We build compressed air equipment, and customers with large compressor stations want their air dried before it enters the plant mains.
We need a floor-standing, air-cooled refrigeration dryer for indoor use behind a prefilter.

1. Drying: 150 m³/min of free air at 7 bar gauge, arriving saturated at 35 °C, to a pressure dew point of 3 °C. It runs day and night and must not freeze when flow falls to nothing.
2. Highest air pressure: 14 bar gauge.
3. Piping: the customer's two mains end in 8 inch class 150 flanges to ASME B16.5, both on the same long side. The condensate line ends in a 1/2 inch NPT male thread.
4. Space: 2.5 m long, 1.2 m wide and 1.65 m high, everything included.
5. Handling: at most 1,100 kg dry. A truck lifts it from a long side on forks 100 mm wide and 35 mm thick, set at up to 850 mm centres.
6. There is no cooling water. Warm air must not blow into the aisles along the sides.
7. Supply: 460 V, three-phase, 60 Hz, from a 50 A feeder.
8. Condensate must leave by itself without blowing off compressed air, and the line needs a hand shut-off.
9. It runs unattended and stops itself on a fault. The operator reads it and switches it off at one short end without opening anything.
10. The hall is dusty. The cooling air side is cleaned every four months, from outside.
11. No opening wider than 12 mm may lead to a moving part.
12. Volume: 60 a year.

We have sheet metal, welding, machining, tube, furnace, coating and assembly shops. Outside we can use foundries, forges, extruders, moulders, stampers, electronics assemblers and the usual refrigeration and electrical distributors.

**Design reasoning**

**How much heat, how much water**

I start with the air. 150 m³/min is 3.0 kg/s. Cooling it from 35 to 3 °C takes 3.0 × 1.0 × 32 = 96 kW. At 7 bar gauge it occupies 19.7 m³/min warm, with 39.6 g/m³ of water, and 17.7 m³/min cold, with 6 g/m³. So about 0.67 kg of water falls out each minute, which adds 28 kW. The total is 124 kW.

A scroll compressor drawing 31 A takes about 21 kW (√3 × 460 × 31 × 0.85) and moves roughly 60 kW. That suits the 50 A feeder, but it is half of what I need. The outgoing cold air must therefore precool the incoming air, and I want both exchanges in one body.

**Five exchangers in a row**

A shell with plain tubes is the familiar answer. I need about 80 m² of wet-air surface, which is 1,590 m of 16 × 1 mm copper tube, or 670 kg. Finned aluminium modules do it with about 235 kg. With the tubes the dryer would weigh some 1,370 kg against a limit of 1,100.

So I choose brazed plate-and-bar cores: eleven 15 mm layers between 1 mm clad sheets, with 0.2 mm fins at 1.25 mm pitch. The fins also tie the sheets together. At 14 bar each wall carries about 1.4 × 1.25 / 0.2 = 9 MPa, and at the refrigerant's 28 bar twice that. Air crosses five layers three times. The top pass runs beside the returning cold air, and the two lower ones beside boiling refrigerant. It then enters a separator tank, crosses a knitted demister, rises and returns through the top of the six cold layers.

One core with all 55 layers would be 897 mm deep. A half-round separator tank across it would stand out 449 mm, through the cabinet's side. Five cores 193 mm deep keep that tank at 97 mm, and a leaking braze costs one fifth of the exchanger. They stand at 280 mm pitch. A sixth would help the dew point, but at this pitch it makes the dryer 2.55 m long, which is over the limit.

The air tanks are sand cast in A356. At 600 a year a pattern pays and a die does not. The casting needs 2° of draft, fillets and stock on the rim and seal face. Bars are sawn from extrusion, sheets are laser cut and fins are folded from strip. Each core is vacuum brazed, then its tanks are TIG welded on. Phenolic bearers keep the cold from the steel rails beneath, and 20 mm of closed-cell foam encloses all five modules.

**Sharing the air**

Two steel headers join the modules in parallel. In 8 inch pipe, 219 × 6.35 mm, the warm air moves at 0.328 / 0.0334 = 9.8 m/s. Six inch pipe would give about 18 m/s and three times the velocity head, so the modules would share less evenly. Each 76.1 mm branch ends in a pad with an O-ring joint and two M12 screws. I face a header's five pads in one set-up after welding, because they must meet five tanks at once. Saddles under the necks stand on the floor and take the weight of the mains' connections.

The flanges are plate rings with eight 3/4-10 UNC studs in tapped holes on 298.5 mm. They mate with the customer's flanges, but they are not B16.5 flanges themselves.

**Condensers above, fans in the roof**

Modules, headers and flange studs take 1,020 mm of width. Condensers beside them, 160 mm deep each, would make 1,340 mm. So the condensers go on a deck at 782 mm, one along each upper side, with about 2.2 m² of face together. Air enters at the sides and leaves through the roof, away from the aisles.

One fan with the area of three 500 mm fans would be 866 mm across, and the room between the coils is only 680 mm wide. Three fans in a row fit. Each runs in a 510 mm ring, with 5 mm at the tips.

**Refrigerant that must not freeze the water**

Five equal capillaries divide the R407C. At light load the suction pressure falls, and a hot gas valve lets discharge gas into the suction line to hold 4.6 bar, about 0 °C. It senses the riser upstream of the bypass, so the pressure drop in its own outlet pipe doesn't mislead it. A 14 l accumulator keeps liquid from the compressor.

The compressor stands on rubber, so its discharge and suction pipes have vertical loops to let it move. The worst hoop stress at 28 bar is in the 42 mm suction pipe: 2.8 × 42 / (2 × 1.5) = 39 MPa.

**Getting water out and keeping air in**

The modules drain downward into a 54 mm copper collector. A timed valve alone would open on an empty collector at light load. A level sensor opens the solenoid valve instead, and the water leaves by a dip tube whose mouth lies 30 mm below the sensor's tip, so the valve can shut while the mouth is still covered. A ball valve and a strainer precede the solenoid valve. The outlet faces a niche at the control end.

**Cabinet and controls**

The base is a 3 mm floor welded to two channel rails and four box-tube cross members. The rails have fork pockets 162 × 38 mm at 809 mm centres. Posts, deck and roof are 2 mm sheet, and most panels are 1.5 mm. At 60 a year the cabinet's sheet is laser cut and folded without dedicated dies, with a 3 mm inside radius (4 mm on roof and deck). Outside pieces are powder coated; deck and bulkheads are galvanised.

The electrical box sits between the front posts. A window in the front panel shows display, keys and main switch. Compressor, fans, coils, valves and switchgear are bought.

**Order of assembly**

I weld and coat the base. The modules are bolted to their rails, the headers, manifolds, collector and drain are added, and the air side is pressure tested as one pack before it goes onto the base. Compressor, accumulator and pipe runs follow, then insulation, niche, posts, deck and condensers. The condensers' tails are brazed under the deck, where a torch gets all round, and the circuit is tested, evacuated and charged. Electrical box, roof, filters and the removable panels come last.

**Check against the brief**

1. Dew point: missed. I estimate about 5 °C at full flow, still to be tested. Length rules out a sixth module. Before release the five cores must therefore grow taller, into the 1,650 − 1,475 = 175 mm of height still free; how much of it 3 °C needs, and whether it suffices, has to be worked out, and deck, roof and mass go up with them. The model still has the 485 mm cores, with deck and roof to match. Freedom from ice at no flow isn't shown: 4.6 bar means about 0 °C, without margin, and R407C starts to boil some 5 K colder than it ends. The valve's setting has to be worked out from its tolerance and that glide, then tested.
2. 14 bar: to be tested. The header wall sees 23 MPa, and the 15 mm flat caps about 1.24 × 1.4 × 103² / 15² = 82 MPa. The weak place in the steel is the set-on neck, where a 203 mm hole opens a 219 mm pipe. I estimate that it bears about 19 bar after corrosion. That is at half the steel's yield: with 4.5 mm of wall left, 300 mm² of metal beside the hole holds the pressure on 18,500 mm², and 1.9 × 18,500 / 300 = 117 MPa. The proof at 1.5 × 14 = 21 bar brings 130 MPa, against a yield of 235 MPa. The cast tanks' 8 mm walls have no sum yet, and need one before the proof.
3. Connections: met. Both flanges are on one long side, and the drain is 1/2 NPT female.
4. Space: met, at 2,266 × 1,088 × 1,475 mm over screw heads, flange studs and fan motors, within 2,500 × 1,200 × 1,650 mm.
5. Mass: 940 kg as drawn. Cores grown from 485 mm by the full 175 mm add up to 235 × 175 / 485 = 85 kg, and the taller cabinet adds to that, so the limit of 1,100 kg has to be checked again. The pockets clear the forks by 3 mm in height; balance and the first lift are to be tested.
6. Air cooling: met, with the outlet upward.
7. Supply: met. 31 + 3 × 1.9 = 37 A. With a quarter more for the largest motor, and 0.4 A for heater and transformer, it is 1.25 × 31 + 5.7 + 0.4 = 45 A, under the feeder's 50 A.
8. Drain: the hand valve is there, behind a side panel with two screws. Draining without loss of air is to be tested.
9. Controls: reading and switching off at the front are met. Pressure switches and the compressor's protector module stop the machine; the trips are to be tested.
10. Cleaning from outside: met. Four screws free the rear strip on each side, and the washable filter comes out. Whether it stays open for four months in the dust has to be tested in such a hall.
11. Guards: met above the fans, missed from below. The guard's four rings alone would leave 86 mm between the hub and the first of them, so the fans come with 3 mm finger wires in between. The widest gap is at the guard's shoulder, where a wire and a 4 mm ring lie 11.3 mm apart between centres: 11.3 − 1.5 − 2 = 7.8 mm. But the side panels' mouths beside the air flanges are 30 mm wide at their narrowest, and from there the way is open through the 36 mm slots in the deck to the fans. That is out of an arm's reach, 1.0 m to the nearest slot and over 0.5 m on to the blades, yet the brief allows no opening above 12 mm. Before release each slot must get a wire mesh with 10 mm openings, cut out round the condensers' tails, which still vents the compressor. The model lacks it.
12. Volume: the processes chosen suit 60 a year. That is 300 cores, about six a week, and the furnace and welding hours for them have still to be worked out.

Some other weak spots stay open. All three fans switch together at 18 and 14 bar, so condensing pressure will swing. How far that moves the dew point has to be worked out; if too far, the fans must switch one by one. The compressor has no transport locks, and must get them before the first unit ships. A mode of its pipe loops may lie near 58 Hz, its running speed, so the first unit gets a bump test; if the mode does lie there, the loops' length must change to move it away. The branch holes have 0.3 mm of play, too little for a tube 1% oversize, at 76.9 mm. They must grow to 77 mm; until then the welder must ease them.

design.py (build123d, millimetres) builds the pieces and their assembly, and ends with product, the parts list, where each made piece names the folder of its shop programs. Its other words: bodies: what moves as one, the first standing still; joins: how the copies of a body hold; joints: a tree, each at 0 in the pose drawn; after: joints that move first; holds_by: the pair that keeps a setting, or hand, or load; followers: pushed along until they touch; cables: drawn only; order: each copy with the way it comes from, and how far; show: about six seconds of the product at work; comes_out: pulls right out; pushed: stays until it is moved on; yearly: how many are made in a year; spec: the ratings, loads, sizes and flows of such a product; turn: leaves its place by turning. Part 1 of 4:

FILE: design.py
"""Refrigeration compressed air dryer, air-cooled, with three fans and five exchanger modules."""
from math import copysign, hypot, sqrt

from build123d import *


# ---- Cabinet. x runs from the control end to the rear; the service side is -y.
LENGTH, HALF, HEIGHT = 2250, 500, 1385  # base length, half its width, top of the roof
SKIN, FRAME, PLATE = 1.5, 2, 3  # sheet for panels; for posts, deck and roof; for the base
BEND, TRAY_BEND = 3, 4  # inside radius of all folds; of those of roof and deck
ROUND, RELIEF = BEND + SKIN, BEND + 2 * SKIN  # from a panel's folded edge to its flat, and to the end of the next flange
CEILING = HEIGHT - FRAME
FLOOR_Z, SKIRT_Z, RAIL_W = 87, 16, 84
POCKET_X, POCKET_W, POCKET_Z = (712, 1521), 162, (22, 60)
CROSS_X, CROSS, CROSS_L = (350, 880, 1350, 1950), (60, 40, 6), 2 * (HALF - RAIL_W)  # box tube: width, height, corner radius
POST_Z, POST_END, BAY_X, REAR_X, FOOT_Z = 45, 80, 198, 2173, 68
POST_SCREW_X, POST_SCREW_Y, REAR_SCREW_X = (33, 156), 461, 2214
ENTRY_X, ENTRY_Z, POST_WINDOW = 72, {"Signal grommet": 397, "Supply grommet": 356}, (66, 166)
CENTRE_X, CENTRE_W, CENTRE_SCREWS, GAP = 1003, 354, 144, 2
RAIL_SCREW_X = (*POST_SCREW_X, CENTRE_X - CENTRE_SCREWS, CENTRE_X + CENTRE_SCREWS, REAR_SCREW_X)
DECK_Z, DECK_RIM, DECK_SCREW_Z, SPLIT_Z = 782, 30, 768, 1067
RETURN, PEG_IN, PEG_END, PEG_HOLE = 24, 14, 100, 9.5
DECK_SLOT, SET_HOLE = (36, 210, 375), 12  # slots for the condensers' tails, which also vent the compressor; holes that let the pack be set
BULKHEAD_FOOT, FOOT_SCREW = 530, (BAY_X + 14, 250)  # the front bulkhead stands on the deck between the slots
PANEL_SPLIT, PANEL_MOUTH = 1677, 240  # between the two flange panels; the opening by which each leaves its air main
NICHE_X, NICHE_Y, NICHE_Z, NICHE_SCREW_Z, WEEP = 352, -200, 260, 275, (245, -395)
WINDOW_Y, WINDOW_Z, FRONT_SCREW_Y, FRONT_SCREW_Z = (-19, 181), (931, 1009), 405, 965
ROOF_RIM, RIM_SCREW_Z, RIM_SCREW_Y, ROOF_HOLE = 18, HEIGHT - 11, 303, (220, 83)
ROOF_SCREW_X, ROOF_SCREW_Y = (460, 721), 372
COIL_X, COIL_DEPTH, COIL_FOOT, FILTER_T, FILTER_TOP = (248, 2137), 160, 30, 10, 1367
FRONT_STRIP, REAR_STRIP, FINGER_Z = (BAY_X + 1, 252), (2133, 2162), 1085
STRIP_SCREWS = {240: (843, 1350), 2149: (828, 1061, 1132, 1350)}
CLEAR, PILOT = 5.5, 3.8  # for ST4.8 tapping screws; the base takes M5 screws in tapped holes
GROMMETS = {  # hole, bore, flange, sheet, closing skin
    "Signal grommet": (25, 19, 31, FRAME, 0), "Supply grommet": (35, 28, 42, FRAME, 0), "Roof plug": (20, 15, 25, FRAME, 0.8),
    "Drain grommet": (35, 28, 42, SKIN, 0),
}
M5, M6, M8, M12, M12_FINE, M22, M32 = (5, 0.8), (6, 1), (8, 1.25), (12, 1.75), (12, 1.5), (22, 1), (32, 1.5)  # diameter, pitch

# ---- Fans
FAN_X, FAN_Y, FAN_D, THROAT, THROAT_H = (655, 1255, 1855), -20, 500, 510, 100
MOTOR_D, MOTOR_TOP, HUB_D, HUB_Z, HUB_T = 118, 90, 150, 44, 6
ARM_D, ARM_GAP, ARM_R, EYE_R = 6, 18, 9, 286
ARM = ((62, HUB_Z + 2), (86, HUB_Z + 2), (163, 65), (246, 62), (270, 36), (270, 3), (EYE_R, 3))  # radius, height
RING_D, RINGS = 4, ((163, 60.5), (243, 57.5), (265.5, 33), (268, 4))  # one under each bend of the arms: radius, height
FINGER_D, FINGERS = 3, ((84, 42), *[(94 + 10 * i, 43.9 + 2.47 * i) for i in range(7)], *[(173 + 10 * i, 60.6 - 0.36 * i) for i in range(7)],
                        (251.5, 50.1), (258.9, 42.2), (266, 24), (266, 14))  # finger wires under the arms, between hub and rings; no gap is over 8
FAN_LEAD, LEAD_D, LEAD_CLIP = (215, 179), 6.5, 70  # each motor's lead passes a gland in the roof here, and a clip on the deck so far before it

# ---- Exchanger modules: a plate-and-bar core with welded tanks. u runs across from the service side, v up, the layers lie along x
MODULE_PITCH, MODULE_Y, MODULE_Z = 280, -335, 190
MODULE_X = [850 + MODULE_PITCH * i for i in range(5)]
MODULE_U, MODULE_V, BAR, COVER, LAYER, PARTING, LAYERS = 410, 485, 12, 8, 15, 1, 11
STACK = 2 * COVER + LAYERS * LAYER + (LAYERS + 1) * PARTING
LOW_V, MIDDLE_V, HIGH_V = (48, 166), (178, 296), (308, MODULE_V - BAR)  # the air's three passes
FIN_T, FIN_PITCH, FIN_L = 0.2, 1.25, 340  # for a dew point of about 5 C with 150 m3/min at 7 bar and 35 C
BOILER_U, BOILER_V, DIVIDE_U = (MODULE_U - FIN_L, FIN_L - BAR), (LOW_V[0], 272), (280, 290)  # the refrigerant's fins; it rises before the divide and falls behind it
PORT_V, PORT_D, DRAIN_U, LIQUID_U, VAPOUR_U = 24, 24, 35, 259, 309
BLEED_D, BLEED_V = 1.2, 2.5  # each boiler's oil runs off through this hole, with a fifteenth of the refrigerant
SHELL_T, DEMISTER_T, FOOT = 6, 20, (30, 40)  # the separator tank's wall and pad; a foot's reach and width
TANK_END = (STACK + 2 * FOOT[0], 105)  # the separator tank's end plates, whose corners are feet and take lifting eyes
PROBE_AT, PROBE_D, PROBE_DEEP = 25, 6, 25  # the dew point probe, in the edge of the plate under the coldest air
TANK, TANK_WALL, TANK_SKIRT, TANK_NECK, TANK_ROOM, TANK_R = (STACK, 220, 70), 8, 20, 45, 38, 12  # the air tanks; heights are from the core
PAD, PAD_T, PORT_SCREW, PORT_THREAD, WASHER_T = (110, 156), 17, 58, 26, 2.5
VAPOUR_STUB, LIQUID_STUB, STUB_L, DRAIN_BOSS = (26, 3), (12, 3), 18, (30, 15)  # aluminium ends (diameter, wall) and their height; the boss's diameter and length
BEARER_W, RAIL_FOOT, RAIL_STUD, FOAM, GRIP = 40, 34, (650, 20), 20, 0.5  # holes in foam are tight by the grip
JACKET_X, JACKET_Y = (665, MODULE_X[-1] + TANK_END[0] / 2 + FOAM), (MODULE_Y - TANK_END[1], MODULE_Y + MODULE_U)  # one closed jacket round the five modules
ORING, CORD, GROOVE_W, GROOVE_DEEP = 80, 4, 5.4, 3.1
G14, G12 = (13.157, 1.337), (20.955, 1.814)  # ISO 228 pipe threads: diameter, pitch

# ---- Air headers; their flanges mate with ASME B16.5 8 inch class 150, by 3/4-10 UNC studs
HEADER, BRANCH, HEADER_Y, OVERRUN = (219, 6.35), (76.1, 3.6), 325, 70
INLET, OUTLET = (MODULE_X[-1], 565), (1384, 300)  # x and z of each flange
FLANGE_D, FLANGE_T, FACE_D, FACE_H, BOLT_CIRCLE, FLANGE_Y, UNC = 343, 30, 270, 1.6, 298.5, 493, (19.05, 2.54)
FLANGE_BORE, BRANCH_HOLE, NECK_HOLE = 206, BRANCH[0] + 0.3, 203
NECK_Y = (37, FLANGE_Y - HEADER_Y)  # from the header's axis to the back of the flange
CAP_D, CAP_T = 238, 15  # stands beyond the pipe, for an 8 mm fillet
WATER_X, WATER_BOSS = 2125, (19, 20)  # the inlet header drains here; its boss's diameter and length
INLET_X, OUTLET_X = (MODULE_X[0] - OVERRUN, WATER_X + 30), (MODULE_X[0] - OVERRUN, MODULE_X[-1] + OVERRUN)
SADDLE_Y, SADDLE_W, SADDLE_T, SADDLE_STUD = 460, 180, 5, (60, 35)
TANK_Y = MODULE_Y + MODULE_U
PAD_Y = TANK_Y + TANK[2]

# ---- Refrigerant and drain pipework, copper tube to EN 12735 (diameter, wall)
MANIFOLD, SUCTION, HOT, LIQUID, BYPASS, WATER, CAPILLARY = (54, 2), (42, 1.5), (28, 1.5), (22, 1), (16, 1), (8, 1), (4, 0.7)
PLAY, SOCKET, TAP_SOCKET, VALVE_RUN, TEE_RUN, RISER_RUN = 0.1, 15, 12, 75, 18, 28  # braze gap, socket depths, between a valve's pipes, from a fitting's middle
MANIFOLD_Z, VAPOUR_Y, TAIL_Z, ELBOW_OUT, ELBOW_DROP, ELBOW_IN, SLEEVE = 125, 192, 420, 28, 40, 14, 9
PORT_OUT = DRAIN_BOSS[1] + ELBOW_OUT
PORT_X, PORT_Z = [x - STACK / 2 - PORT_OUT for x in MODULE_X], MODULE_Z + PORT_V
HAIRPIN_L, HAIRPIN_W, HAIRPIN_Z = 190, 4 * CAPILLARY[0], 140  # of a capillary; the five pass 0.42 kg/s
LIQUID_X, LIQUID_Y, LIQUID_Z = 430, MODULE_Y + LIQUID_U - HAIRPIN_W, FLOOR_Z + 13
CLIP_X, CLIP_REACH, HANGER_X = (560, 2120), 22, 570
COMPRESSOR, SHELL_R, MOUNT_PITCH, MOUNT_H, VALVE_R = (228, 190), 176, 290, 30, 220
SEPARATOR, SEPARATOR_D, SEPARATOR_FEET, SEPARATOR_PORTS, SEPARATOR_Z, PLUG_AT = (520, 50), 220, 130, 35, 545, (0, -50)
PIPE_X, HOT_Y, COOL_Y = COMPRESSOR[0], (355, 445), (300, 400)  # the condensers' tails: their sockets, and where they come down
HOT_Z, COOL_Z, BYPASS_Z, DRIER_Z, DRIER_RUN, NIPPLE = 665, 712, 570, 360, 200, 70
HOT_TURN, HOT_LOOP, SUCTION_TURN, SUCTION_LOOP = 4 * HOT[0], (320, 600), 4 * SUCTION[0], (150, 705)  # the loops that let the compressor move: width, heights
DISCHARGE_AT = Vector(PIPE_X, COMPRESSOR[1] - VALVE_R, 260)
LINE_Y, LOOP_X, RETURN_X = DISCHARGE_AT.Y - 2 * HOT_TURN, SEPARATOR[0] - SEPARATOR_PORTS, SEPARATOR[0] + SEPARATOR_PORTS
SUCTION_AT = Vector(LOOP_X - SUCTION_TURN, SEPARATOR[1] + 2 * SUCTION_TURN, 430)
RISER_X = RETURN_X + sqrt(SUCTION_TURN ** 2 - (VAPOUR_Y - SEPARATOR[1]) ** 2)
TAP_D = 6.35  # 1/4 inch stems of the pressure switches and service valves
SENSING, SENSING_Y, SENSING_Z = (TAP_D, 0.8), -110, 510  # the hot gas valve senses the modules' pressure in the riser, upstream of the bypass
VALVE_HEAD, SENSING_PORT = (56, 80), 42  # its head's diameter and height; from its axis to the sensing port
POCKET, POCKET_L = (8, 1), 30  # for the evaporation and discharge probes
POCKET_AT = [Vector(PORT_X[0], MODULE_Y + VAPOUR_U - (LIQUID[0] + POCKET[0]) / 2, 300), Vector(PIPE_X, LINE_Y - (HOT[0] + POCKET[0]) / 2, 450)]
COLLECTOR_X, COLLECTOR_Y, SENSOR_X, DIP_X = (530, WATER_X + 35), -155, 580, 630
DIP_Z, LEVEL_Z = MANIFOLD_Z - 20, MANIFOLD_Z + 10  # the drain shuts with the dip tube's mouth still under water
DRAIN_Y, DRAIN_Z = -325, 200  # the drain valves lie high enough to be unscrewed in place
WATER_Z = INLET[1] - HEADER[0] / 2 + HEADER[1] - WATER_BOSS[1]


def set_in(main, branch):
    """How far from the main tube's axis a square-cut branch ends, so that it passes the wall all round."""
    return sqrt((main[0] / 2 - main[1]) ** 2 - (branch / 2) ** 2)


def drop(x, y, z, tube):
    """The last two corners of a pipe that comes down into a manifold."""
    return [(x, y, z), (x, y, MANIFOLD_Z + set_in(MANIFOLD, tube[0]))]


BYPASS_X = PIPE_X + set_in(HOT, BYPASS[0])
VALVE_X = BYPASS_X + 2 * NIPPLE + 1.5 * VALVE_RUN
PIPES = {  # name: tube, corners of its centre line
    "Discharge pipe": (HOT, [tuple(DISCHARGE_AT), *[(PIPE_X, DISCHARGE_AT.Y - i * HOT_TURN, HOT_LOOP[j]) for i, j in ((0, 1), (1, 1), (1, 0), (2, 0))],
                             (PIPE_X, LINE_Y, HOT_Z - TEE_RUN)]),
    "Hot gas pipe right": (HOT, [(PIPE_X, y, HOT_Z) for y in (-HOT_Y[0], LINE_Y - TEE_RUN)]),
    "Hot gas pipe left": (HOT, [(PIPE_X, y, HOT_Z) for y in (LINE_Y + TEE_RUN, HOT_Y[0])]),
    "Liquid pipe right": (LIQUID, [(PIPE_X, y, COOL_Z) for y in (-COOL_Y[0], LIQUID_Y - TEE_RUN)]),
    "Liquid pipe left": (LIQUID, [(PIPE_X, y, COOL_Z) for y in (LIQUID_Y + TEE_RUN, COOL_Y[0])]),
    "Drier pipe": (LIQUID, [(PIPE_X + TEE_RUN, LIQUID_Y, COOL_Z), (LIQUID_X, LIQUID_Y, COOL_Z), (LIQUID_X, LIQUID_Y, DRIER_Z + DRIER_RUN)]),
    "Liquid manifold": (LIQUID, [(LIQUID_X, LIQUID_Y, DRIER_Z - NIPPLE - VALVE_RUN), (LIQUID_X, LIQUID_Y, LIQUID_Z), (CLIP_X[1] + 50, LIQUID_Y, LIQUID_Z)]),
    "Capillary": (CAPILLARY, [(PORT_X[0] + i * HAIRPIN_L, LIQUID_Y + j * HAIRPIN_W, z) for i, j, z in (
        (0, 0, LIQUID_Z + set_in(LIQUID, CAPILLARY[0]) - 2), (0, 0, HAIRPIN_Z), (1, 0, HAIRPIN_Z), (1, 1, HAIRPIN_Z), (0, 1, HAIRPIN_Z), (0, 1, PORT_Z - ELBOW_DROP))]),
    "Vapour tail": (LIQUID, [*[(PORT_X[0], MODULE_Y + VAPOUR_U, z) for z in (PORT_Z + ELBOW_DROP, TAIL_Z)], *drop(PORT_X[0], VAPOUR_Y, TAIL_Z, LIQUID)]),
    "Manifold": (MANIFOLD, [(x, VAPOUR_Y, MANIFOLD_Z) for x in (RISER_X + RISER_RUN, PORT_X[-1] + 45)]),
    "Suction riser": (SUCTION, [*[(RISER_X, VAPOUR_Y, z) for z in (MANIFOLD_Z + RISER_RUN, SUCTION_LOOP[1])],
                                *[(RETURN_X, SEPARATOR[1], z) for z in (SUCTION_LOOP[1], SEPARATOR_Z)]]),
    "Suction pipe": (SUCTION, [(LOOP_X, SEPARATOR[1], SEPARATOR_Z),
                               *[(LOOP_X, SEPARATOR[1] + i * SUCTION_TURN, SUCTION_LOOP[j]) for i, j in ((0, 1), (1, 1), (1, 0), (2, 0), (2, 1))],
                               (SUCTION_AT.X, SUCTION_AT.Y, SUCTION_LOOP[1]), tuple(SUCTION_AT)]),
    "Bypass pipe": (BYPASS, [(BYPASS_X + 2 * (NIPPLE + VALVE_RUN), LINE_Y, BYPASS_Z), *[(RISER_X, y, BYPASS_Z) for y in (LINE_Y, VAPOUR_Y - set_in(SUCTION, BYPASS[0]))]]),
    "Sensing line": (SENSING, [*[(VALVE_X, y, BYPASS_Z + SENSING_PORT) for y in (LINE_Y + VALVE_HEAD[0] / 2, SENSING_Y)],
                               *[(RISER_X, y, SENSING_Z) for y in (SENSING_Y, VAPOUR_Y - set_in(SUCTION, TAP_D))]]),
    "Drain tail": (BYPASS, [(PORT_X[0], MODULE_Y + DRAIN_U + ELBOW_DROP, PORT_Z), *drop(PORT_X[0], COLLECTOR_Y, PORT_Z, BYPASS)]),
    "Header drain": (WATER, [(WATER_X, HEADER_Y - ELBOW_DROP, WATER_Z - ELBOW_OUT), *drop(WATER_X, COLLECTOR_Y, WATER_Z - ELBOW_OUT, WATER)]),
    "Collector": (MANIFOLD, [(x, COLLECTOR_Y, MANIFOLD_Z) for x in COLLECTOR_X]),
    "Dip tube": (BYPASS, [(DIP_X, DRAIN_Y + ELBOW_DROP, DRAIN_Z), *[(DIP_X, COLLECTOR_Y, z) for z in (DRAIN_Z, DIP_Z)]]),
}
X, Y, Z = Vector(1, 0, 0), Vector(0, 1, 0), Vector(0, 0, 1)
TAPS = {  # holes for branches: point on the centre line, way out, diameter of the branch
    "Discharge pipe": [((PIPE_X, LINE_Y, BYPASS_Z), X, BYPASS[0]), *[((PIPE_X, LINE_Y, z), -X, TAP_D) for z in (430, 480, 530)]],
    "Liquid manifold": [((x, LIQUID_Y, LIQUID_Z), Z, CAPILLARY[0]) for x in PORT_X],
    "Manifold": [((x, VAPOUR_Y, MANIFOLD_Z), Z, LIQUID[0]) for x in PORT_X],
    "Suction riser": [((RISER_X, VAPOUR_Y, BYPASS_Z), -Y, BYPASS[0]), ((RISER_X, VAPOUR_Y, SENSING_Z), -Y, TAP_D)],
    "Suction pipe": [((LOOP_X, SUCTION_AT.Y, z), X, TAP_D) for z in (490, 540)],
    "Collector": [((x, COLLECTOR_Y, MANIFOLD_Z), Z, tube[0]) for xs, tube in (([*PORT_X, DIP_X], BYPASS), ([WATER_X], WATER), ([SENSOR_X], SUCTION)) for x in xs],
}
SLEEVES = {  # pipe, and its lengths at start and end that stay bare; the fittings there are wrapped in foam tape
    "Tail sleeve": ("Vapour tail", 269, 17), "Manifold sleeve": ("Manifold", SOCKET, SOCKET), "Riser sleeve": ("Suction riser", SOCKET, SOCKET),
    "Suction sleeve": ("Suction pipe", SOCKET, SOCKET), "Collector sleeve": ("Collector", SOCKET, SOCKET),
}
THREAD_IN, BALL_L, STRAINER_L, SOLENOID_L = 12, 55, 76, 64  # the drain train
BALL_X = DIP_X - ELBOW_OUT - BALL_L / 2
STRAINER_X = BALL_X - (BALL_L + STRAINER_L) / 2
SOLENOID_X = STRAINER_X - (STRAINER_L + SOLENOID_L) / 2
OUTLET_L, NPT12, NPT38 = SOLENOID_X - SOLENOID_L / 2 - NICHE_X + 28, (21.336, 1.814), (17.145, 1.411)  # the outlet is 1/2 NPT female, the fusible plug 3/8 NPT

# ---- Electrical box and the controls in its lid
BOX_Y, BOX_Z, BOX_LIP, LID_X, DIN_Z, DIN_L = 385, (800, 1038), 24, 7.5, 915, 700
HINGE_AT, HINGE_Z, HINGE_H, LEAF, LEAF_T, LEAF_SCREW = (3.5, 378), (844, 994), 50, 32, 2.5, (20, 15)  # the lid is a door
BOW_Y, BOW_Z, BOW_PITCH = 315, (BOX_Z[0] + 14, BOX_Z[1] - 10), 4.5  # the door's cables hang side by side between these heights
CORNER_GAP = 0.2  # the box's walls meet at their inner edges, for a weld down each corner
GLAND_X, GLAND_Y, FAN_GLAND, GLAND_HOLE = 100, (-330, -250, -110, 350), (112, 1000), 32.3  # the thin cables hang down beside the compressor
DISPLAY, DISPLAY_AT, KEY_D, KNOB_AT = (38, 19, 8), (138, 985), 11, (40, 966)
KEYS = [(y, z) for z in (964, 946) for y in (158, 122)]
LAMPS = [(108, 985), (170, 969), (134, 969), (134, 951)]
BOARD, BOARD_AT, STANDOFF = (160, 130, 1.6), (165, 960), 8
BOARD_SCREWS = [(BOARD_AT[0] + y, BOARD_AT[1] + z) for y in (-74, 74) for z in (-59, 59)] + [(140, 926)]
GEAR = {  # switchgear on EN 60715 35 x 7.5 rail: y, width, height, depth, poles
    "Terminal strip": (-266, 108, 50, 48, 9), "Compressor breaker": (-174.5, 55, 140, 130, 3),
    "Compressor contactor": (-109.5, 55, 115, 115, 3), "Fan breaker": (-49.5, 45, 90, 90, 3), "Fan contactor": (112.5, 45, 80, 85, 3),
    "Fuse holder": (163, 36, 80, 65, 2), "Transformer": (236, 90, 95, 100, 4),
}
BRACKET = (9.5, 50, 35, 1)  # screw-clamped end brackets keep the switchgear from sliding along the rail
BRACKET_Y = sorted({y + s * (w / 2 + 5) for y, w, *_ in GEAR.values() for s in (-1, 1)})
PLUGS = {"supply": (221, 906, 7.62), "sensors": (205, 1014, 5.08), "switches": (159, 1014, 5.08), "outputs": (177, 904, 5.08)}  # pin 1, pitch
BOX_EARTH, LID_EARTH, FLOOR_EARTH, ROOF_EARTH = (-350, 840), (320, 985), (60, -120), (300, 160)
KNOB_D, SWITCH_KEY = 27, (2.9, 12.7)  # width and reach of the handle's lug, for a notched 22.3 mm hole to IEC 60947-5-1
SWITCH, SWITCH_EARS, SHAFT = (62, 70), 37, 6  # the main switch stands on the back wall, and a square shaft reaches the handle

UP, LOW, CUT, SIDES = (Align.CENTER, Align.CENTER, Align.MIN), (Align.MIN,) * 3, Mode.SUBTRACT, (-1, 1)


def at(point, way=Z):
    """A place whose z points along way; on a wall its y points up."""
    return Plane(point, x_dir=Z.cross(way) if abs(way.Z) < 1 else X, z_dir=way).location


def side(x, z, s, out=0):
    return at((x, s * (HALF + out), z), s * Y)


def front(y, z, x=-FRAME):
    return at((x, y, z), -X)


def quarters(r, z=0, start=0):
    return [Rot(0, 0, start + 90 * i) * Pos(r, 0, z) for i in range(4)]

# ---- Where the pieces and their fasteners go
FRONT_PANEL_X, REAR_PANEL_X = (BAY_X + 1, CENTRE_X - CENTRE_W / 2 - GAP), (CENTRE_X + CENTRE_W / 2 + GAP, REAR_X - 1)
OUTLET_PANEL_X, INLET_PANEL_X = (REAR_PANEL_X[0], PANEL_SPLIT - 1), (PANEL_SPLIT + 1, REAR_PANEL_X[1])
PANELS = [(FRONT_PANEL_X, -1), (REAR_PANEL_X, -1), (FRONT_PANEL_X, 1), (OUTLET_PANEL_X, 1), (INLET_PANEL_X, 1)]
SIDE_Z, END_Y, POST_TOP = (FLOOR_Z, DECK_Z - 1), HALF - POST_END, CEILING - TRAY_BEND
FANS = [Pos(x, FAN_Y, HEIGHT) for x in FAN_X]
MODULES = [at((x - STACK / 2, MODULE_Y, MODULE_Z), X) for x in MODULE_X]
PORTS = [at((x, TANK_Y, z), Y) for _, z in (INLET, OUTLET) for x in MODULE_X]
PORT_SCREWS = [port * Pos(0, s * PORT_SCREW, TANK[2] + PAD_T) for port in PORTS for s in SIDES]
HEADERS = [Pos(x, HEADER_Y, z) for x, z in (INLET, OUTLET)]

CAPS = [at((x, HEADER_Y, z), s * X) for span, (_, z) in ((INLET_X, INLET), (OUTLET_X, OUTLET)) for x, s in zip(span, SIDES)]
WATER_PLACE = Pos(WATER_X, HEADER_Y, WATER_Z)
FLANGES = [at((x, FLANGE_Y, z), Y) for x, z in (INLET, OUTLET)]
BOLTS = [Rot(0, 0, 22.5 + 45 * i) * Pos(BOLT_CIRCLE / 2, 0) for i in range(8)]
MOUNTS = [Pos(COMPRESSOR[0] + i * MOUNT_PITCH / 2, COMPRESSOR[1] + j * MOUNT_PITCH / 2, FLOOR_Z) for i in SIDES for j in SIDES]
FEET = quarters(SEPARATOR_FEET, 0, -45)[::2]
STUDS = [Pos(*SEPARATOR, FLOOR_Z) * foot for foot in FEET]
STUDS += [Pos(x + s * SADDLE_STUD[0], SADDLE_Y - SADDLE_STUD[1], FLOOR_Z) for x, _ in (INLET, OUTLET) for s in SIDES]
RAILS = [Pos(MODULE_X[2], y, FLOOR_Z) * Rot(0, 0, angle) for y, angle in zip(JACKET_Y, (180, 0))]
RAIL_STUDS = [rail * Pos(s * RAIL_STUD[0], RAIL_STUD[1]) for rail in RAILS for s in SIDES]
PEGS = [Pos(x, s * (HALF + SKIN - PEG_IN), FLOOR_Z) for (a, b), s in PANELS for x in (a + PEG_END, b - PEG_END)]
PEGS += [Pos(PEG_IN - FRAME, y, FLOOR_Z) for y in (NICHE_Y + PEG_END, END_Y - PEG_END)]  # under the front panel
CENTRE_STUDS = [at((CENTRE_X + i * CENTRE_SCREWS, s * (HALF + FRAME), DECK_SCREW_Z - 2), -s * Y) for s in SIDES for i in SIDES]
BEARERS = [Pos(JACKET_X[0], y, MODULE_Z - FOAM) for y in (JACKET_Y[0] + BEARER_W / 2, JACKET_Y[1] - BEARER_W / 2)]
MODULE_SCREWS = [at((x + i * (STACK + FOOT[0]) / 2, bearer.position.Y, MODULE_Z - FOAM - PLATE), -Z) for bearer in BEARERS for x in MODULE_X for i in SIDES]
END_HOLES = [Pos(s * (STACK + FOOT[0]) / 2, BEARER_W / 2 - TANK_END[1], BAR) for s in SIDES]
PROBE_HOLE = at((-TANK_END[0] / 2, -PROBE_AT, BAR / 2), -X)
BYPASS_CLIP = at((HANGER_X, LINE_Y + BYPASS[0] / 2 + 2, BYPASS_Z), -Y)
HANGER = Pos(HANGER_X, BYPASS_CLIP.position.Y, DECK_Z - FRAME)
EYES = [fan * eye for fan in FANS for eye in quarters(EYE_R, 0, 45)]
GLANDS = [at((GLAND_X, y, BOX_Z[0]), -Z) for y in GLAND_Y] + [at((BAY_X, *FAN_GLAND), X)]
ROOF_GLANDS = [fan * Pos(FAN_LEAD) for fan in FANS]
LEAD_CLIPS = [Pos(x + FAN_LEAD[0] - LEAD_CLIP, FAN_Y + FAN_LEAD[1], DECK_Z) for x in FAN_X]
EARTHS = [front(*BOX_EARTH, BAY_X), at((LID_X, *LID_EARTH), X), Pos(*FLOOR_EARTH, FLOOR_Z - PLATE), at((*ROOF_EARTH, HEIGHT), -Z)]
HINGES = [Pos(*HINGE_AT, z) for z in HINGE_Z]
LEAF_SCREWS = [[at((*point, s * LEAF_SCREW[1]), way) for s in SIDES]  # on a hinge, through the box's wall and through the lid
               for point, way in (((LEAF_SCREW[0], BOX_Y - HINGE_AT[1]), Y), ((LID_X + SKIN - HINGE_AT[0], -LEAF_SCREW[0]), X))]
HINGE_SCREWS = [[hinge * place for hinge in HINGES for place in places] for places in LEAF_SCREWS]
BASE_SCREWS = {  # M5, by what they hold
    "clips": [Pos(x, LIQUID_Y + CLIP_REACH, FLOOR_Z + 2) for x in CLIP_X],
    "niche": [Pos(x, y, FLOOR_Z + SKIN) for x, y in ((50, NICHE_Y + 16), (300, NICHE_Y + 16), (NICHE_X + 14, -440))],
    "post sides": [side(x, FOOT_Z, s, FRAME) for s in SIDES for x in (*POST_SCREW_X, REAR_SCREW_X)],
    "post ends": [at((x, s * POST_SCREW_Y, FOOT_Z), way) for x, way in ((-FRAME, -X), (LENGTH + FRAME, X)) for s in SIDES],
    "centre panels": [side(CENTRE_X + i * CENTRE_SCREWS, FOOT_Z, s, FRAME) for s in SIDES for i in SIDES],
}
SCREWS = {  # ST4.8 tapping screws, by what they hold
    "niche lip": [side(POST_SCREW_X[0], NICHE_SCREW_Z, -1, FRAME)],
    "end panels": [at((x, s * (END_Y - SKIN), z), -s * Y) for s in SIDES for x, zs in ((16, (1110, 1330)), (LENGTH - 16, (200, 700, 1330))) for z in zs],
    "deck": [at((x, s * (HALF - 18), DECK_SCREW_Z - 2), way) for x, way in ((BAY_X + FRAME, X), (REAR_X - FRAME, -X)) for s in SIDES],
    "bulkheads": [at((x, s * (HALF - 16), z), way) for x, way in ((BAY_X + SKIN, X), (REAR_X - SKIN, -X)) for s in SIDES for z in (870, 1300)],
    "condensers": [Pos(x, s * (HALF - COIL_DEPTH - COIL_FOOT / 2), DECK_Z + SKIN) for s in SIDES for x in (400, 1270, 1830)],
    "hanger": [HANGER * Pos(s * 10, 18, FRAME) for s in SIDES],
    "bypass clip": [BYPASS_CLIP * Pos(0, CLIP_REACH, 2)],
    "box": [at((BAY_X + SKIN, s * 300, z), X) for s in SIDES for z in (BOX_Z[0] + 25, BOX_Z[1] - 25)],
    "rail": [front(s * y, DIN_Z, BAY_X - SKIN - 1) for s in SIDES for y in (110, DIN_L / 2 - 20)],
    "switch": [front(KNOB_AT[0] + s * SWITCH_EARS, KNOB_AT[1], BAY_X - SKIN - 3) for s in SIDES],
    "lid": [front(-300, z, LID_X) for z in (BOX_Z[0] - 14, BOX_Z[1] + 14)],
    "roof": [side(x, RIM_SCREW_Z, s, 2 * FRAME) for s in SIDES for x in (*POST_SCREW_X, REAR_SCREW_X)]
            + [at((x, s * RIM_SCREW_Y, RIM_SCREW_Z), way) for x, way in ((-2 * FRAME, -X), (LENGTH + 2 * FRAME, X)) for s in SIDES]
            + [Pos(x, FAN_Y + s * ROOF_SCREW_Y, HEIGHT) for x in ROOF_SCREW_X for s in SIDES],
    "side panels": [side(x, DECK_SCREW_Z, s, SKIN) for (a, b), s in PANELS for x in (a + 36, b - 36)],
    "strips": [side(x, z, s, SKIN) for s in SIDES for x, zs in STRIP_SCREWS.items() for z in zs],
    "lead clips": [clip * Pos(0, CLIP_REACH, 2) for clip in LEAD_CLIPS],
    "front panel": [front(s * FRONT_SCREW_Y, FRONT_SCREW_Z) for s in SIDES] + [front(-FRONT_SCREW_Y, NICHE_SCREW_Z)],
    "bulkhead foot": [Pos(FOOT_SCREW[0], s * FOOT_SCREW[1], DECK_Z + SKIN) for s in SIDES],
}


def mid(span):
    return (span[0] + span[1]) / 2


def size(span):
    return span[1] - span[0]


ROOF, DECK = Pos(LENGTH / 2, 0, HEIGHT), Pos(mid((BAY_X, REAR_X)), 0, DECK_Z)
POSTS = [Pos(0, -HALF), Pos(0, HALF), Pos(LENGTH, -HALF) * Rot(0, 0, 180), Pos(LENGTH, HALF) * Rot(0, 0, 180)]
FRONT_Z, UPPER_Z, REAR_Z, BULKHEAD_Z = (FLOOR_Z, SPLIT_Z - 1), (SPLIT_Z + 1, POST_TOP), (FLOOR_Z, POST_TOP), (DECK_Z, CEILING)
FRONT, UPPER, REAR = front(0, mid(FRONT_Z)), front(0, mid(UPPER_Z)), at((LENGTH + FRAME, 0, mid(REAR_Z)), X)
BULKHEADS = [at((BAY_X + SKIN, 0, mid(BULKHEAD_Z)), X), at((REAR_X - SKIN, 0, mid(BULKHEAD_Z)), -X)]
CENTRES = [side(CENTRE_X, mid((POST_Z, SIDE_Z[1])), s, FRAME) for s in SIDES]
NICHE, BOX, LID = Pos(0, -HALF, FLOOR_Z), front(0, mid(BOX_Z), BAY_X), front(0, mid(BOX_Z), LID_X)
BOARD_X = LID_X + STANDOFF  # the face that carries keys and display
BOARD_PLACE = front(*BOARD_AT, BOARD_X + BOARD[2])


# ---- Features that the pieces are built from
def block(x, y, z, mode=Mode.ADD):
    """A box between three spans."""
    with Locations((min(x), min(y), min(z))):
        Box(abs(size(x)), abs(size(y)), abs(size(z)), align=LOW, mode=mode)


def area(u, v, mode=Mode.ADD):
    """A rectangle between two spans."""
    with Locations((mid(u), mid(v))):
        Rectangle(size(u), size(v), mode=mode)


def rod(d, z, place=Location(), mode=Mode.ADD):
    """A cylinder over a span of the place's z."""
    with Locations(place * Pos(0, 0, z[0])):
        Cylinder(d / 2, size(z), align=UP, mode=mode)


def holes(places, d, own=Location(), deep=7):
    """Holes under fasteners that are placed in the cabinet, for a piece that stands at own."""
    with Locations(*[own.inverse() * place for place in places]):
        Cylinder(d / 2, 2 * deep, mode=CUT)


def turned(*profile):
    """A body of revolution about z from its corners (radius, z)."""
    with BuildPart() as body:
        with BuildSketch(Plane.XZ):
            Polygon(*profile, align=None)
        revolve(axis=Axis.Z)
    return body.part


def fold(axis, path, t, span, r=None):
    """A folded strip along an axis, with inside radius r or the usual one; path follows the outside of its first bend."""
    r, points = r or max(t, BEND), [Vector(point) for point in path]
    ways = [(b - a).normalized() for a, b in zip(points, points[1:])]
    hand = ways[0].cross(ways[1]).Z
    normals = [Z.cross(way) * hand * t for way in ways]
    inner = [p + a + b for p, a, b in zip(points, [Vector()] + normals, normals + [Vector()])]
    plane = {"x": Plane.YZ.offset(min(span)), "y": Plane.XZ.offset(-max(span)), "z": Plane.XY.offset(min(span))}[axis]
    with BuildPart() as strip:
        with BuildSketch(plane) as section:
            Polygon(*(points + inner[::-1])[::round(hand)], align=None)
            for i in range(1, len(points) - 1):
                outside = ways[i - 1].cross(ways[i]).Z * hand > 0
                for corner, radius in ((inner[i], r if outside else r + t), (points[i], r + t if outside else r)):
                    fillet(section.vertices().sort_by_distance(corner)[0], radius)
        extrude(amount=abs(size(span)))
    add(strip.part)


def rim(axis, line, t, depth, span, r=None):
    """A flange turned toward -z at an edge of a sheet whose outer face is z = 0."""
    fold(axis, [(line - copysign(5 * t, line), 0), (line, 0), (line, -depth)], t, span, r)


def across(width, less=0):
    return -width / 2 + less, width / 2 - less


def tray(w, h, t, r, depth):
    """A sheet about the origin with a flange at each edge."""
    block(across(w, r + t), across(h, r + t), (-t, 0))
    for s in SIDES:
        rim("y", s * w / 2, t, depth, across(h, r + 2 * t), r)
        rim("x", s * h / 2, t, depth, across(w, r + 2 * t), r)


def swept(line, d, wall=0):
    with BuildPart() as body:
        with BuildSketch(Plane(line @ 0, z_dir=line % 0)):
            Circle(d / 2)
            if wall:
                Circle(d / 2 - wall, mode=CUT)
        sweep(path=line)
    return body.part


def make_tube(tube, length):
    with BuildPart() as part:
        rod(tube[0], (0, length))
        rod(tube[0] - 2 * tube[1], (0, length), mode=CUT)
    return part.part


# ---- Base
def make_side_rail():
    top, w = FLOOR_Z - PLATE, RAIL_W / 2
    with BuildPart() as rail:
        fold("x", [(-w, top), (-w, 0), (w, 0), (w, top)], PLATE, (PLATE, LENGTH - PLATE))
        chamfer(rail.edges().filter_by(Axis.Y).group_by(Axis.Z)[-1], 4)  # clears the floor's bends
        for s, x in zip(SIDES, POCKET_X):
            block((x - POCKET_W / 2, x + POCKET_W / 2), (-w, w), POCKET_Z, CUT)
            seam = (x + s * POCKET_W / 2, x + s * (POCKET_W / 2 - PLATE))
            for web in SIDES:
                block(seam, (web * w, web * (w - 10)), (0, POCKET_Z[0]), CUT)
        for x in RAIL_SCREW_X:
            rod(M5[0], (-w, w), at((x, 0, FOOT_Z), Y), CUT)
    return rail.part


FLOOR_SCREWS = BASE_SCREWS["clips"] + BASE_SCREWS["niche"] + BASE_SCREWS["post ends"] + PEGS


def make_floor():
    edge, down = HALF - 2.5, SKIRT_Z - FLOOR_Z  # the corners clear the posts' bends
    with BuildPart() as floor:
        fold("y", [(0, down), (0, 0), (LENGTH, 0), (LENGTH, down)], PLATE, (-edge, edge))
        for places, d in ((FLOOR_SCREWS, M5[0]), (MOUNTS + STUDS + RAIL_STUDS, M8[0]), (EARTHS[2:3], M6[0])):
            holes(places, d, Pos(0, 0, FLOOR_Z))
        rod(12, (-PLATE, 0), Pos(WEEP), CUT)
    return floor.part


def make_cross_member():
    with BuildPart() as member:
        with BuildSketch(Plane.XZ):
            RectangleRounded(*CROSS)
            offset(amount=-PLATE, mode=CUT)
        extrude(amount=CROSS_L / 2, both=True)
    return member.part


def make_module_rail():
    half, top = size((MODULE_X[0], MODULE_X[-1])) / 2 + TANK_END[0] / 2, MODULE_Z - FOAM - PLATE - FLOOR_Z
    with BuildPart() as rail:
        fold("x", [(RAIL_FOOT, 0), (0, 0), (0, top), (-BEARER_W, top)], PLATE, (-half, half))
        holes(MODULE_SCREWS, 11, RAILS[1])
        holes(RAIL_STUDS, SET_HOLE, RAILS[1])
    return rail.part


def make_bearer():
    """Keeps the modules' cold from the steel rail."""
    with BuildPart() as bearer:
        block((0, size(JACKET_X)), across(BEARER_W), (0, FOAM))
        holes(MODULE_SCREWS, 11, BEARERS[0], 2 * FOAM)
    return bearer.part


# ---- Posts, panels and roof
def make_post(index):
    """The posts in the order front right, front left, rear right, rear left; the origin is the base's corner."""
    wide, hand = BAY_X if index < 2 else LENGTH - REAR_X, 1 if index in (0, 3) else -1
    path = [(x, hand * y) for x, y in ((28, POST_END), (-FRAME, POST_END), (-FRAME, -FRAME), (wide, -FRAME), (wide, 33))]
    with BuildPart() as post:
        fold("z", [(-FRAME, hand * (POST_END - BEND - FRAME)), path[2], (wide - BEND - FRAME, -hand * FRAME)], FRAME, (POST_Z, POST_TOP))
        fold("z", path, FRAME, (NICHE_Z + 35 if index == 0 else FLOOR_Z + 2, POST_TOP))
        holes(BASE_SCREWS["post sides"] + BASE_SCREWS["post ends"] + SCREWS["niche lip"], CLEAR, POSTS[index])
        holes(SCREWS["end panels"] + SCREWS["deck"] + SCREWS["bulkheads"] + SCREWS["roof"], PILOT, POSTS[index])
        if index == 0:
            block(POST_WINDOW, (-FRAME, 0), (FLOOR_Z, NICHE_Z - SKIN), CUT)
            for name, z in ENTRY_Z.items():
                holes([side(ENTRY_X, z, -1)], GROMMETS[name][0], POSTS[0])
    return post.part


def make_centre_panel():
    h = SIDE_Z[1] - POST_Z
    with BuildPart() as panel:
        block(across(CENTRE_W, BEND + FRAME), across(h), (-FRAME, 0))
        for s in SIDES:
            rim("y", s * CENTRE_W / 2, FRAME, RETURN, (-h / 2 + FLOOR_Z - POST_Z + 2, h / 2 - DECK_RIM - 2))
        holes(BASE_SCREWS["centre panels"], CLEAR, CENTRES[0])
        holes(CENTRE_STUDS, M6[0], CENTRES[0])  # flush clinch studs, under the coat
    return panel.part


def side_panel_place(span, s):
    return side(mid(span), mid(SIDE_Z), s, SKIN)


def make_side_panel(span, flange=None):
    """Tips out at the top once its screws are out, and lifts off two screw heads; a flange panel then passes sideways off the air main."""
    w, h, own = size(span), size(SIDE_Z), side_panel_place(span, 1 if flange else -1)
    returns = {s: (-h / 2 + RELIEF, h / 2 - DECK_RIM - 15) for s in SIDES}
    with BuildPart() as panel:
        block(across(w, ROUND), (-h / 2 + ROUND, h / 2), (-SKIN, 0))
        if flange:
            u, v = mid(span) - flange[0], flange[1] - mid(SIDE_Z) - 6
            with BuildSketch():
                with Locations((u, v)):
                    SlotCenterToCenter(12, FLANGE_D + 6, rotation=90)
                area(sorted((u, copysign(w, u))), (v - PANEL_MOUTH / 2, v + PANEL_MOUTH / 2))
            extrude(amount=-SKIN, mode=CUT)
            low, high = returns[1]
            returns[copysign(1, u)] = (low, v - PANEL_MOUTH / 2 - 6) if v > 0 else (v + PANEL_MOUTH / 2 + 6, high)
        rim("x", -h / 2, SKIN, RETURN, across(w, RELIEF))
        for s in SIDES:
            rim("y", s * w / 2, SKIN, RETURN, returns[s])
        holes(SCREWS["side panels"], CLEAR, own)
        holes(PEGS, PEG_HOLE, own, 2 * SKIN)
    return panel.part


def make_front_panel():
    """Tips out at the top once its screws are out, and lifts off two screw heads."""
    w, h, notch_x, notch_y = 2 * END_Y - 2, size(FRONT_Z), -NICHE_Y, NICHE_Z - 1 - mid(FRONT_Z)
    with BuildPart() as panel:
        block(across(w, ROUND), across(h, ROUND), (-SKIN, 0))
        block((notch_x - ROUND, w), (-h, notch_y), (-SKIN, 0), CUT)
        rim("y", -w / 2, SKIN, 18, across(h, RELIEF))
        rim("y", w / 2, SKIN, 18, (notch_y + ROUND, h / 2 - RELIEF))
        rim("y", notch_x, SKIN, 18, (-h / 2 + RELIEF, notch_y - ROUND))
        rim("x", h / 2, SKIN, 18, across(w, RELIEF))
        rim("x", -h / 2, SKIN, 18, (-w / 2 + RELIEF, notch_x - RELIEF))
        block((-w / 2 + RELIEF, notch_x - 2 * RETURN), (-h / 2, SKIN - h / 2), (-RETURN, -ROUND))  # a wider foot for the pegs, clear of the niche
        holes(PEGS, PEG_HOLE + 0.5, FRONT, 2 * SKIN)  # wider, as it comes down tipped
        block([-y for y in WINDOW_Y], [z - mid(FRONT_Z) for z in WINDOW_Z], (-SKIN, 0), CUT)
        holes(SCREWS["front panel"], CLEAR, FRONT)
    return panel.part


def make_end_panel(span, own):
    """The upper front panel and the rear panel: screwed to the posts from inside, with the roof's rim over the top edge."""
    w, h = 2 * END_Y, size(span)
    with BuildPart() as panel:
        block(across(w, ROUND), (-h / 2 + ROUND, h / 2), (-SKIN, 0))
        rim("x", -h / 2, SKIN, 18, across(w, RELIEF))
        for s in SIDES:
            rim("y", s * w / 2, SKIN, 30, (-h / 2 + RELIEF, h / 2))
        holes(SCREWS["end panels"], CLEAR, own)
        holes(SCREWS["roof"], PILOT, own)
    return panel.part

def make_niche():
    w, h = HALF + NICHE_Y + SKIN, NICHE_Z - FLOOR_Z
    with BuildPart() as niche:
        block((ROUND + SKIN - FRAME, NICHE_X - ROUND), (ROUND, w - ROUND), (h - SKIN, h))
        block((BAY_X - 6, NICHE_X), (0, RETURN + 2), (0, h), CUT)  # clears the side panel
        fold("x", [(w - 10, h), (w, h), (w, SKIN), (w + RETURN, SKIN)], SKIN, (18, NICHE_X - RELIEF))
        fold("y", [(NICHE_X - 10, h), (NICHE_X, h), (NICHE_X, SKIN), (NICHE_X + RETURN, SKIN)], SKIN, (RETURN + 2, w - RELIEF))
        fold("y", [(10, h - SKIN), (SKIN - FRAME, h - SKIN), (SKIN - FRAME, h + 26)], SKIN, (POST_END + RELIEF, w - 10))
        fold("x", [(10, h - SKIN), (0, h - SKIN), (0, h + 26)], SKIN, (10, BAY_X - 6))
        holes(BASE_SCREWS["niche"], CLEAR, NICHE)
        holes(SCREWS["niche lip"] + SCREWS["front panel"], PILOT, NICHE)
        holes([front(DRAIN_Y, DRAIN_Z, NICHE_X)], GROMMETS["Drain grommet"][0], NICHE)
    return niche.part

def make_deck():
    with BuildPart() as deck:
        tray(REAR_X - BAY_X, 2 * HALF, FRAME, TRAY_BEND, DECK_RIM)
        holes(SCREWS["deck"] + SCREWS["hanger"], CLEAR, DECK)
        holes(SCREWS["side panels"] + SCREWS["condensers"] + SCREWS["lead clips"] + SCREWS["bulkhead foot"], PILOT, DECK)
        holes(CENTRE_STUDS, 8, DECK)
        with BuildSketch():
            with Locations(*[(PIPE_X - DECK.position.X, s * DECK_SLOT[2]) for s in SIDES]):
                RectangleRounded(*DECK_SLOT[:2], 4)
        extrude(amount=-FRAME, mode=CUT)
    return deck.part


def make_hanger():
    """Carries the bypass valves from the deck."""
    with BuildPart() as hanger:
        fold("x", [(0, BYPASS_Z - DECK_Z - 10), (0, 0), (30, 0)], FRAME, across(40))
        holes(SCREWS["hanger"] + SCREWS["bypass clip"], PILOT, HANGER)
    return hanger.part


def make_bulkhead(carries_box):
    h = size(BULKHEAD_Z)
    with BuildPart() as bulkhead:
        block(across(2 * HALF, 3), across(h, ROUND), (-SKIN, 0))
        for s in [1] if carries_box else SIDES:
            rim("x", s * h / 2, SKIN, RETURN, across(2 * HALF, 130))
        holes(SCREWS["bulkheads"], CLEAR, BULKHEADS[0])
        if carries_box:
            fold("x", [(5 * SKIN - h / 2, -SKIN), (-h / 2, -SKIN), (-h / 2, RETURN - SKIN)], SKIN, across(BULKHEAD_FOOT))
            holes(SCREWS["box"] + SCREWS["bulkhead foot"], CLEAR, BULKHEADS[0])
            holes(SCREWS["rail"] + SCREWS["switch"], 8, BULKHEADS[0])
            holes(GLANDS[-1:], 45, BULKHEADS[0])
    return bulkhead.part


def make_roof():
    with BuildPart() as roof:
        tray(LENGTH + 4 * FRAME, 2 * HALF + 4 * FRAME, FRAME, TRAY_BEND, ROOF_RIM)
        holes(FANS, THROAT, ROOF)
        holes(EYES, 8.7, ROOF)  # for M6 clinch nuts
        holes(SCREWS["roof"], CLEAR, ROOF)
        holes([Pos(*ROOF_HOLE, HEIGHT)], GROMMETS["Roof plug"][0], ROOF)
        holes(ROOF_GLANDS, M12_FINE[0] + 0.3, ROOF)
        holes(EARTHS[3:], M6[0], ROOF)  # a flush clinch stud, under the coat
    return roof.part


def strip_place(span, s):
    return side(mid(span), mid((DECK_Z, FILTER_TOP)), -1, SKIN) * Pos(0, 0, -(s + 1) * (HALF + SKIN / 2))


def make_strip(span):
    """Covers one end of a condenser and keeps its filter in."""
    with BuildPart() as strip:
        block(across(size(span)), across(FILTER_TOP - DECK_Z, 1), (-SKIN, 0))
        holes(SCREWS["strips"], CLEAR, strip_place(span, -1))
        if span == REAR_STRIP:
            holes([side(span[0], FINGER_Z, -1)], 24, strip_place(span, -1))  # finger notch
    return strip.part


# ---- Fans and their guards; the origin is on the fan's axis, in the top of the roof
def make_inlet_ring():
    return make_tube((THROAT + 2 * SKIN, SKIN), THROAT_H)


def wire_section(d, *points):
    with Locations(*points):
        RegularPolygon(d / 2, 12, major_radius=False, rotation=15)  # round wire or cord


def make_fan_guard():
    """Four twin-wire arms, each round a roof screw, on the motor's flange ring, four wire rings and the finger wires between them."""
    with BuildPart() as arm:
        with BuildLine() as wire:
            FilletPolyline(*[(r, -ARM_GAP / 2, z) for r, z in ARM], radius=ARM_R)
            ThreePointArc((EYE_R, -ARM_GAP / 2, ARM_D / 2), (EYE_R + ARM_GAP / 2, 0, ARM_D / 2), (EYE_R, ARM_GAP / 2, ARM_D / 2))
            FilletPolyline(*[(r, ARM_GAP / 2, z) for r, z in ARM[::-1]], radius=ARM_R)
        with BuildSketch(Plane.YZ.offset(ARM[0][0])):
            wire_section(ARM_D, (-ARM_GAP / 2, ARM[0][1]))
        sweep(path=wire.wire())
    with BuildPart() as guard:
        with BuildSketch(Plane.XZ):
            area((MOTOR_D / 2 + 0.5, HUB_D / 2), (HUB_Z - HUB_T, HUB_Z))
            wire_section(RING_D, *RINGS)
            wire_section(FINGER_D, *FINGERS)
        revolve(axis=Axis.Z)
        with Locations(*quarters(0, 0, 45)):
            add(arm.part)
    return guard.part


def make_fan_motor():
    with BuildPart() as motor:
        rod(MOTOR_D, (HUB_Z - HUB_T, MOTOR_TOP))
        fillet(motor.edges().sort_by(Axis.Z)[-1], 4)
        rod(HUB_D, (HUB_Z - HUB_T - 6, HUB_Z - HUB_T))
        rod(90, (-50, HUB_Z))
    return motor.part


def make_impeller():
    with BuildPart() as blade:
        for r, chord, pitch, lead in ((50, 70, 42, 0), (150, 150, 26, 5), (FAN_D / 2, 200, 17, 35)):
            with BuildSketch(Plane.YZ.offset(r)):
                with Locations((lead, -45)):
                    Rectangle(chord, 3, rotation=-pitch)
        loft()
        rod(FAN_D, (-100, 0), mode=Mode.INTERSECT)
    with BuildPart() as impeller:
        with Locations(*quarters(0, 0, 45)):
            add(blade.part)
        rod(MOTOR_D + 2, (-85, HUB_Z - HUB_T - 7))
        rod(90.2, (-50.5, HUB_Z), mode=CUT)
    return impeller.part


# ---- Exchanger module. From the upper air tank, wet air zigzags down the air layers: the high pass runs against the outgoing air, the two
# lower ones beside refrigerant, which boils upward in the cold layers and falls as vapour at one end. In the separator tank the air
# crosses the demister and rises; it returns through the top of the cold layers, and down their end to the lower air tank
NEAR_U, FAR_U, END_L = (0, BAR), (MODULE_U - BAR, MODULE_U), HIGH_V[0] - LOW_V[0]
LOW_WALL, HIGH_WALL = (LOW_V[1], MIDDLE_V[0]), (MIDDLE_V[1], HIGH_V[0])
ALL, COLD, AIR = range(LAYERS), range(0, LAYERS, 2), range(1, LAYERS, 2)
BARS = {  # extruded to the fins' height within 0.05: the layers that have it, and its spans of u and v there
    "Long bar": [(ALL, (0, MODULE_U), (HIGH_V[1], MODULE_V)), (COLD, (0, MODULE_U), (0, BAR))],
    "Port bar": [(AIR, (0, MODULE_U), (0, LOW_V[0]))],
    "Pass bar": [(AIR, (0, FIN_L), LOW_WALL), (AIR, (FAR_U[0] - FIN_L, FAR_U[0]), HIGH_WALL), (COLD, (0, FIN_L), HIGH_WALL)],
    "End bar": [(AIR, FAR_U, (LOW_V[0], HIGH_V[0])), (COLD, FAR_U, (HIGH_V[1] - END_L, HIGH_V[1])),
                (COLD, NEAR_U, (MIDDLE_V[1] - END_L, MIDDLE_V[1]))],  # the condensate runs under this one, to the drain port
    "Turn bar": [(AIR, NEAR_U, (MIDDLE_V[0], HIGH_V[1]))],
    "Boiler bar": [(COLD, (u, u + BAR), (BAR, MIDDLE_V[1])) for u in (BOILER_U[0] - BAR, BOILER_U[1])],
    "Bleed bar": [(COLD, DIVIDE_U, (BAR, BOILER_V[0]))],
}
BAR_HOLES = {"Port bar": [(at((u, PORT_V, LAYER)), PORT_D, LAYER) for u in (DRAIN_U, LIQUID_U, VAPOUR_U)],  # place, diameter, depth
             "Bleed bar": [(at((BLEED_V, 0, LAYER / 2), -Y), BLEED_D, size(DIVIDE_U))]}
FINS = {  # likewise; those that reach a tank tie the open edge of the core together
    "Recuperator fins": [(AIR, (MODULE_U - FIN_L, MODULE_U), HIGH_V), (COLD, (0, FIN_L), HIGH_V)],
    "Middle fins": [(AIR, (BOILER_U[0], FIN_L), MIDDLE_V)],
    "Low fins": [(AIR, (0, FIN_L), LOW_V)],
    "Evaporator fins": [(COLD, BOILER_U, BOILER_V)],
}


def bar_size(name):
    """Width and length."""
    return sorted(size(span) for span in BARS[name][0][1:])


def make_bar(name):
    width, length = bar_size(name)
    with BuildPart() as bar:
        block((0, length), (0, width), (0, LAYER))
        for place, d, deep in BAR_HOLES.get(name, []):
            rod(d, (-deep, 0), place, CUT)
    return bar.part


def make_plate(t, ports):
    """A parting sheet or a cover; ports are the diameters of its drain, liquid and vapour holes."""
    with BuildPart() as plate:
        block((0, MODULE_U), (0, MODULE_V), (0, t))
        for u, d in zip((DRAIN_U, LIQUID_U, VAPOUR_U), ports):
            rod(d, (0, t), Pos(u, PORT_V), CUT)
    return plate.part


def make_parting_sheet():
    return make_plate(PARTING, [PORT_D] * 3)


def make_cover(ported):
    return make_plate(COVER, (G12[0], LIQUID_STUB[0] + 0.2, VAPOUR_STUB[0] + 0.2) if ported else ())


def fin_size(name):
    """The count of walls, and their length; only the refrigerant runs along v."""
    _, u, v = FINS[name][0]
    span, length = (u, size(v)) if v == BOILER_V else (v, size(u))
    return int((size(span) - FIN_T - 0.6) // FIN_PITCH) + 1, length


def make_fins(name):
    """A square wave; the walls stand at x = 0, one pitch, and so on."""
    count, length = fin_size(name)
    with BuildPart() as fins:
        with BuildSketch(Plane.XZ):
            area((-FIN_T / 2, (count - 1) * FIN_PITCH + FIN_T / 2), (0, LAYER))
            with Locations(*[((i + 0.5) * FIN_PITCH, LAYER / 2 + (FIN_T if i % 2 else -FIN_T)) for i in range(count - 1)]):
                Rectangle(FIN_PITCH - FIN_T, LAYER, mode=CUT)
        extrude(amount=-length)
    return fins.part


SHELL_IN, SHELL_H = STACK / 2 - SHELL_T, MODULE_V - 2 * BAR


def make_separator_shell():
    """Half a tube; the origin of the separator tank's pieces is on its axis, in the face of the core."""
    with BuildPart() as shell:
        add(make_tube((STACK, SHELL_T), SHELL_H))
        block(across(STACK), (0, STACK), (0, SHELL_H), CUT)
    return shell.part
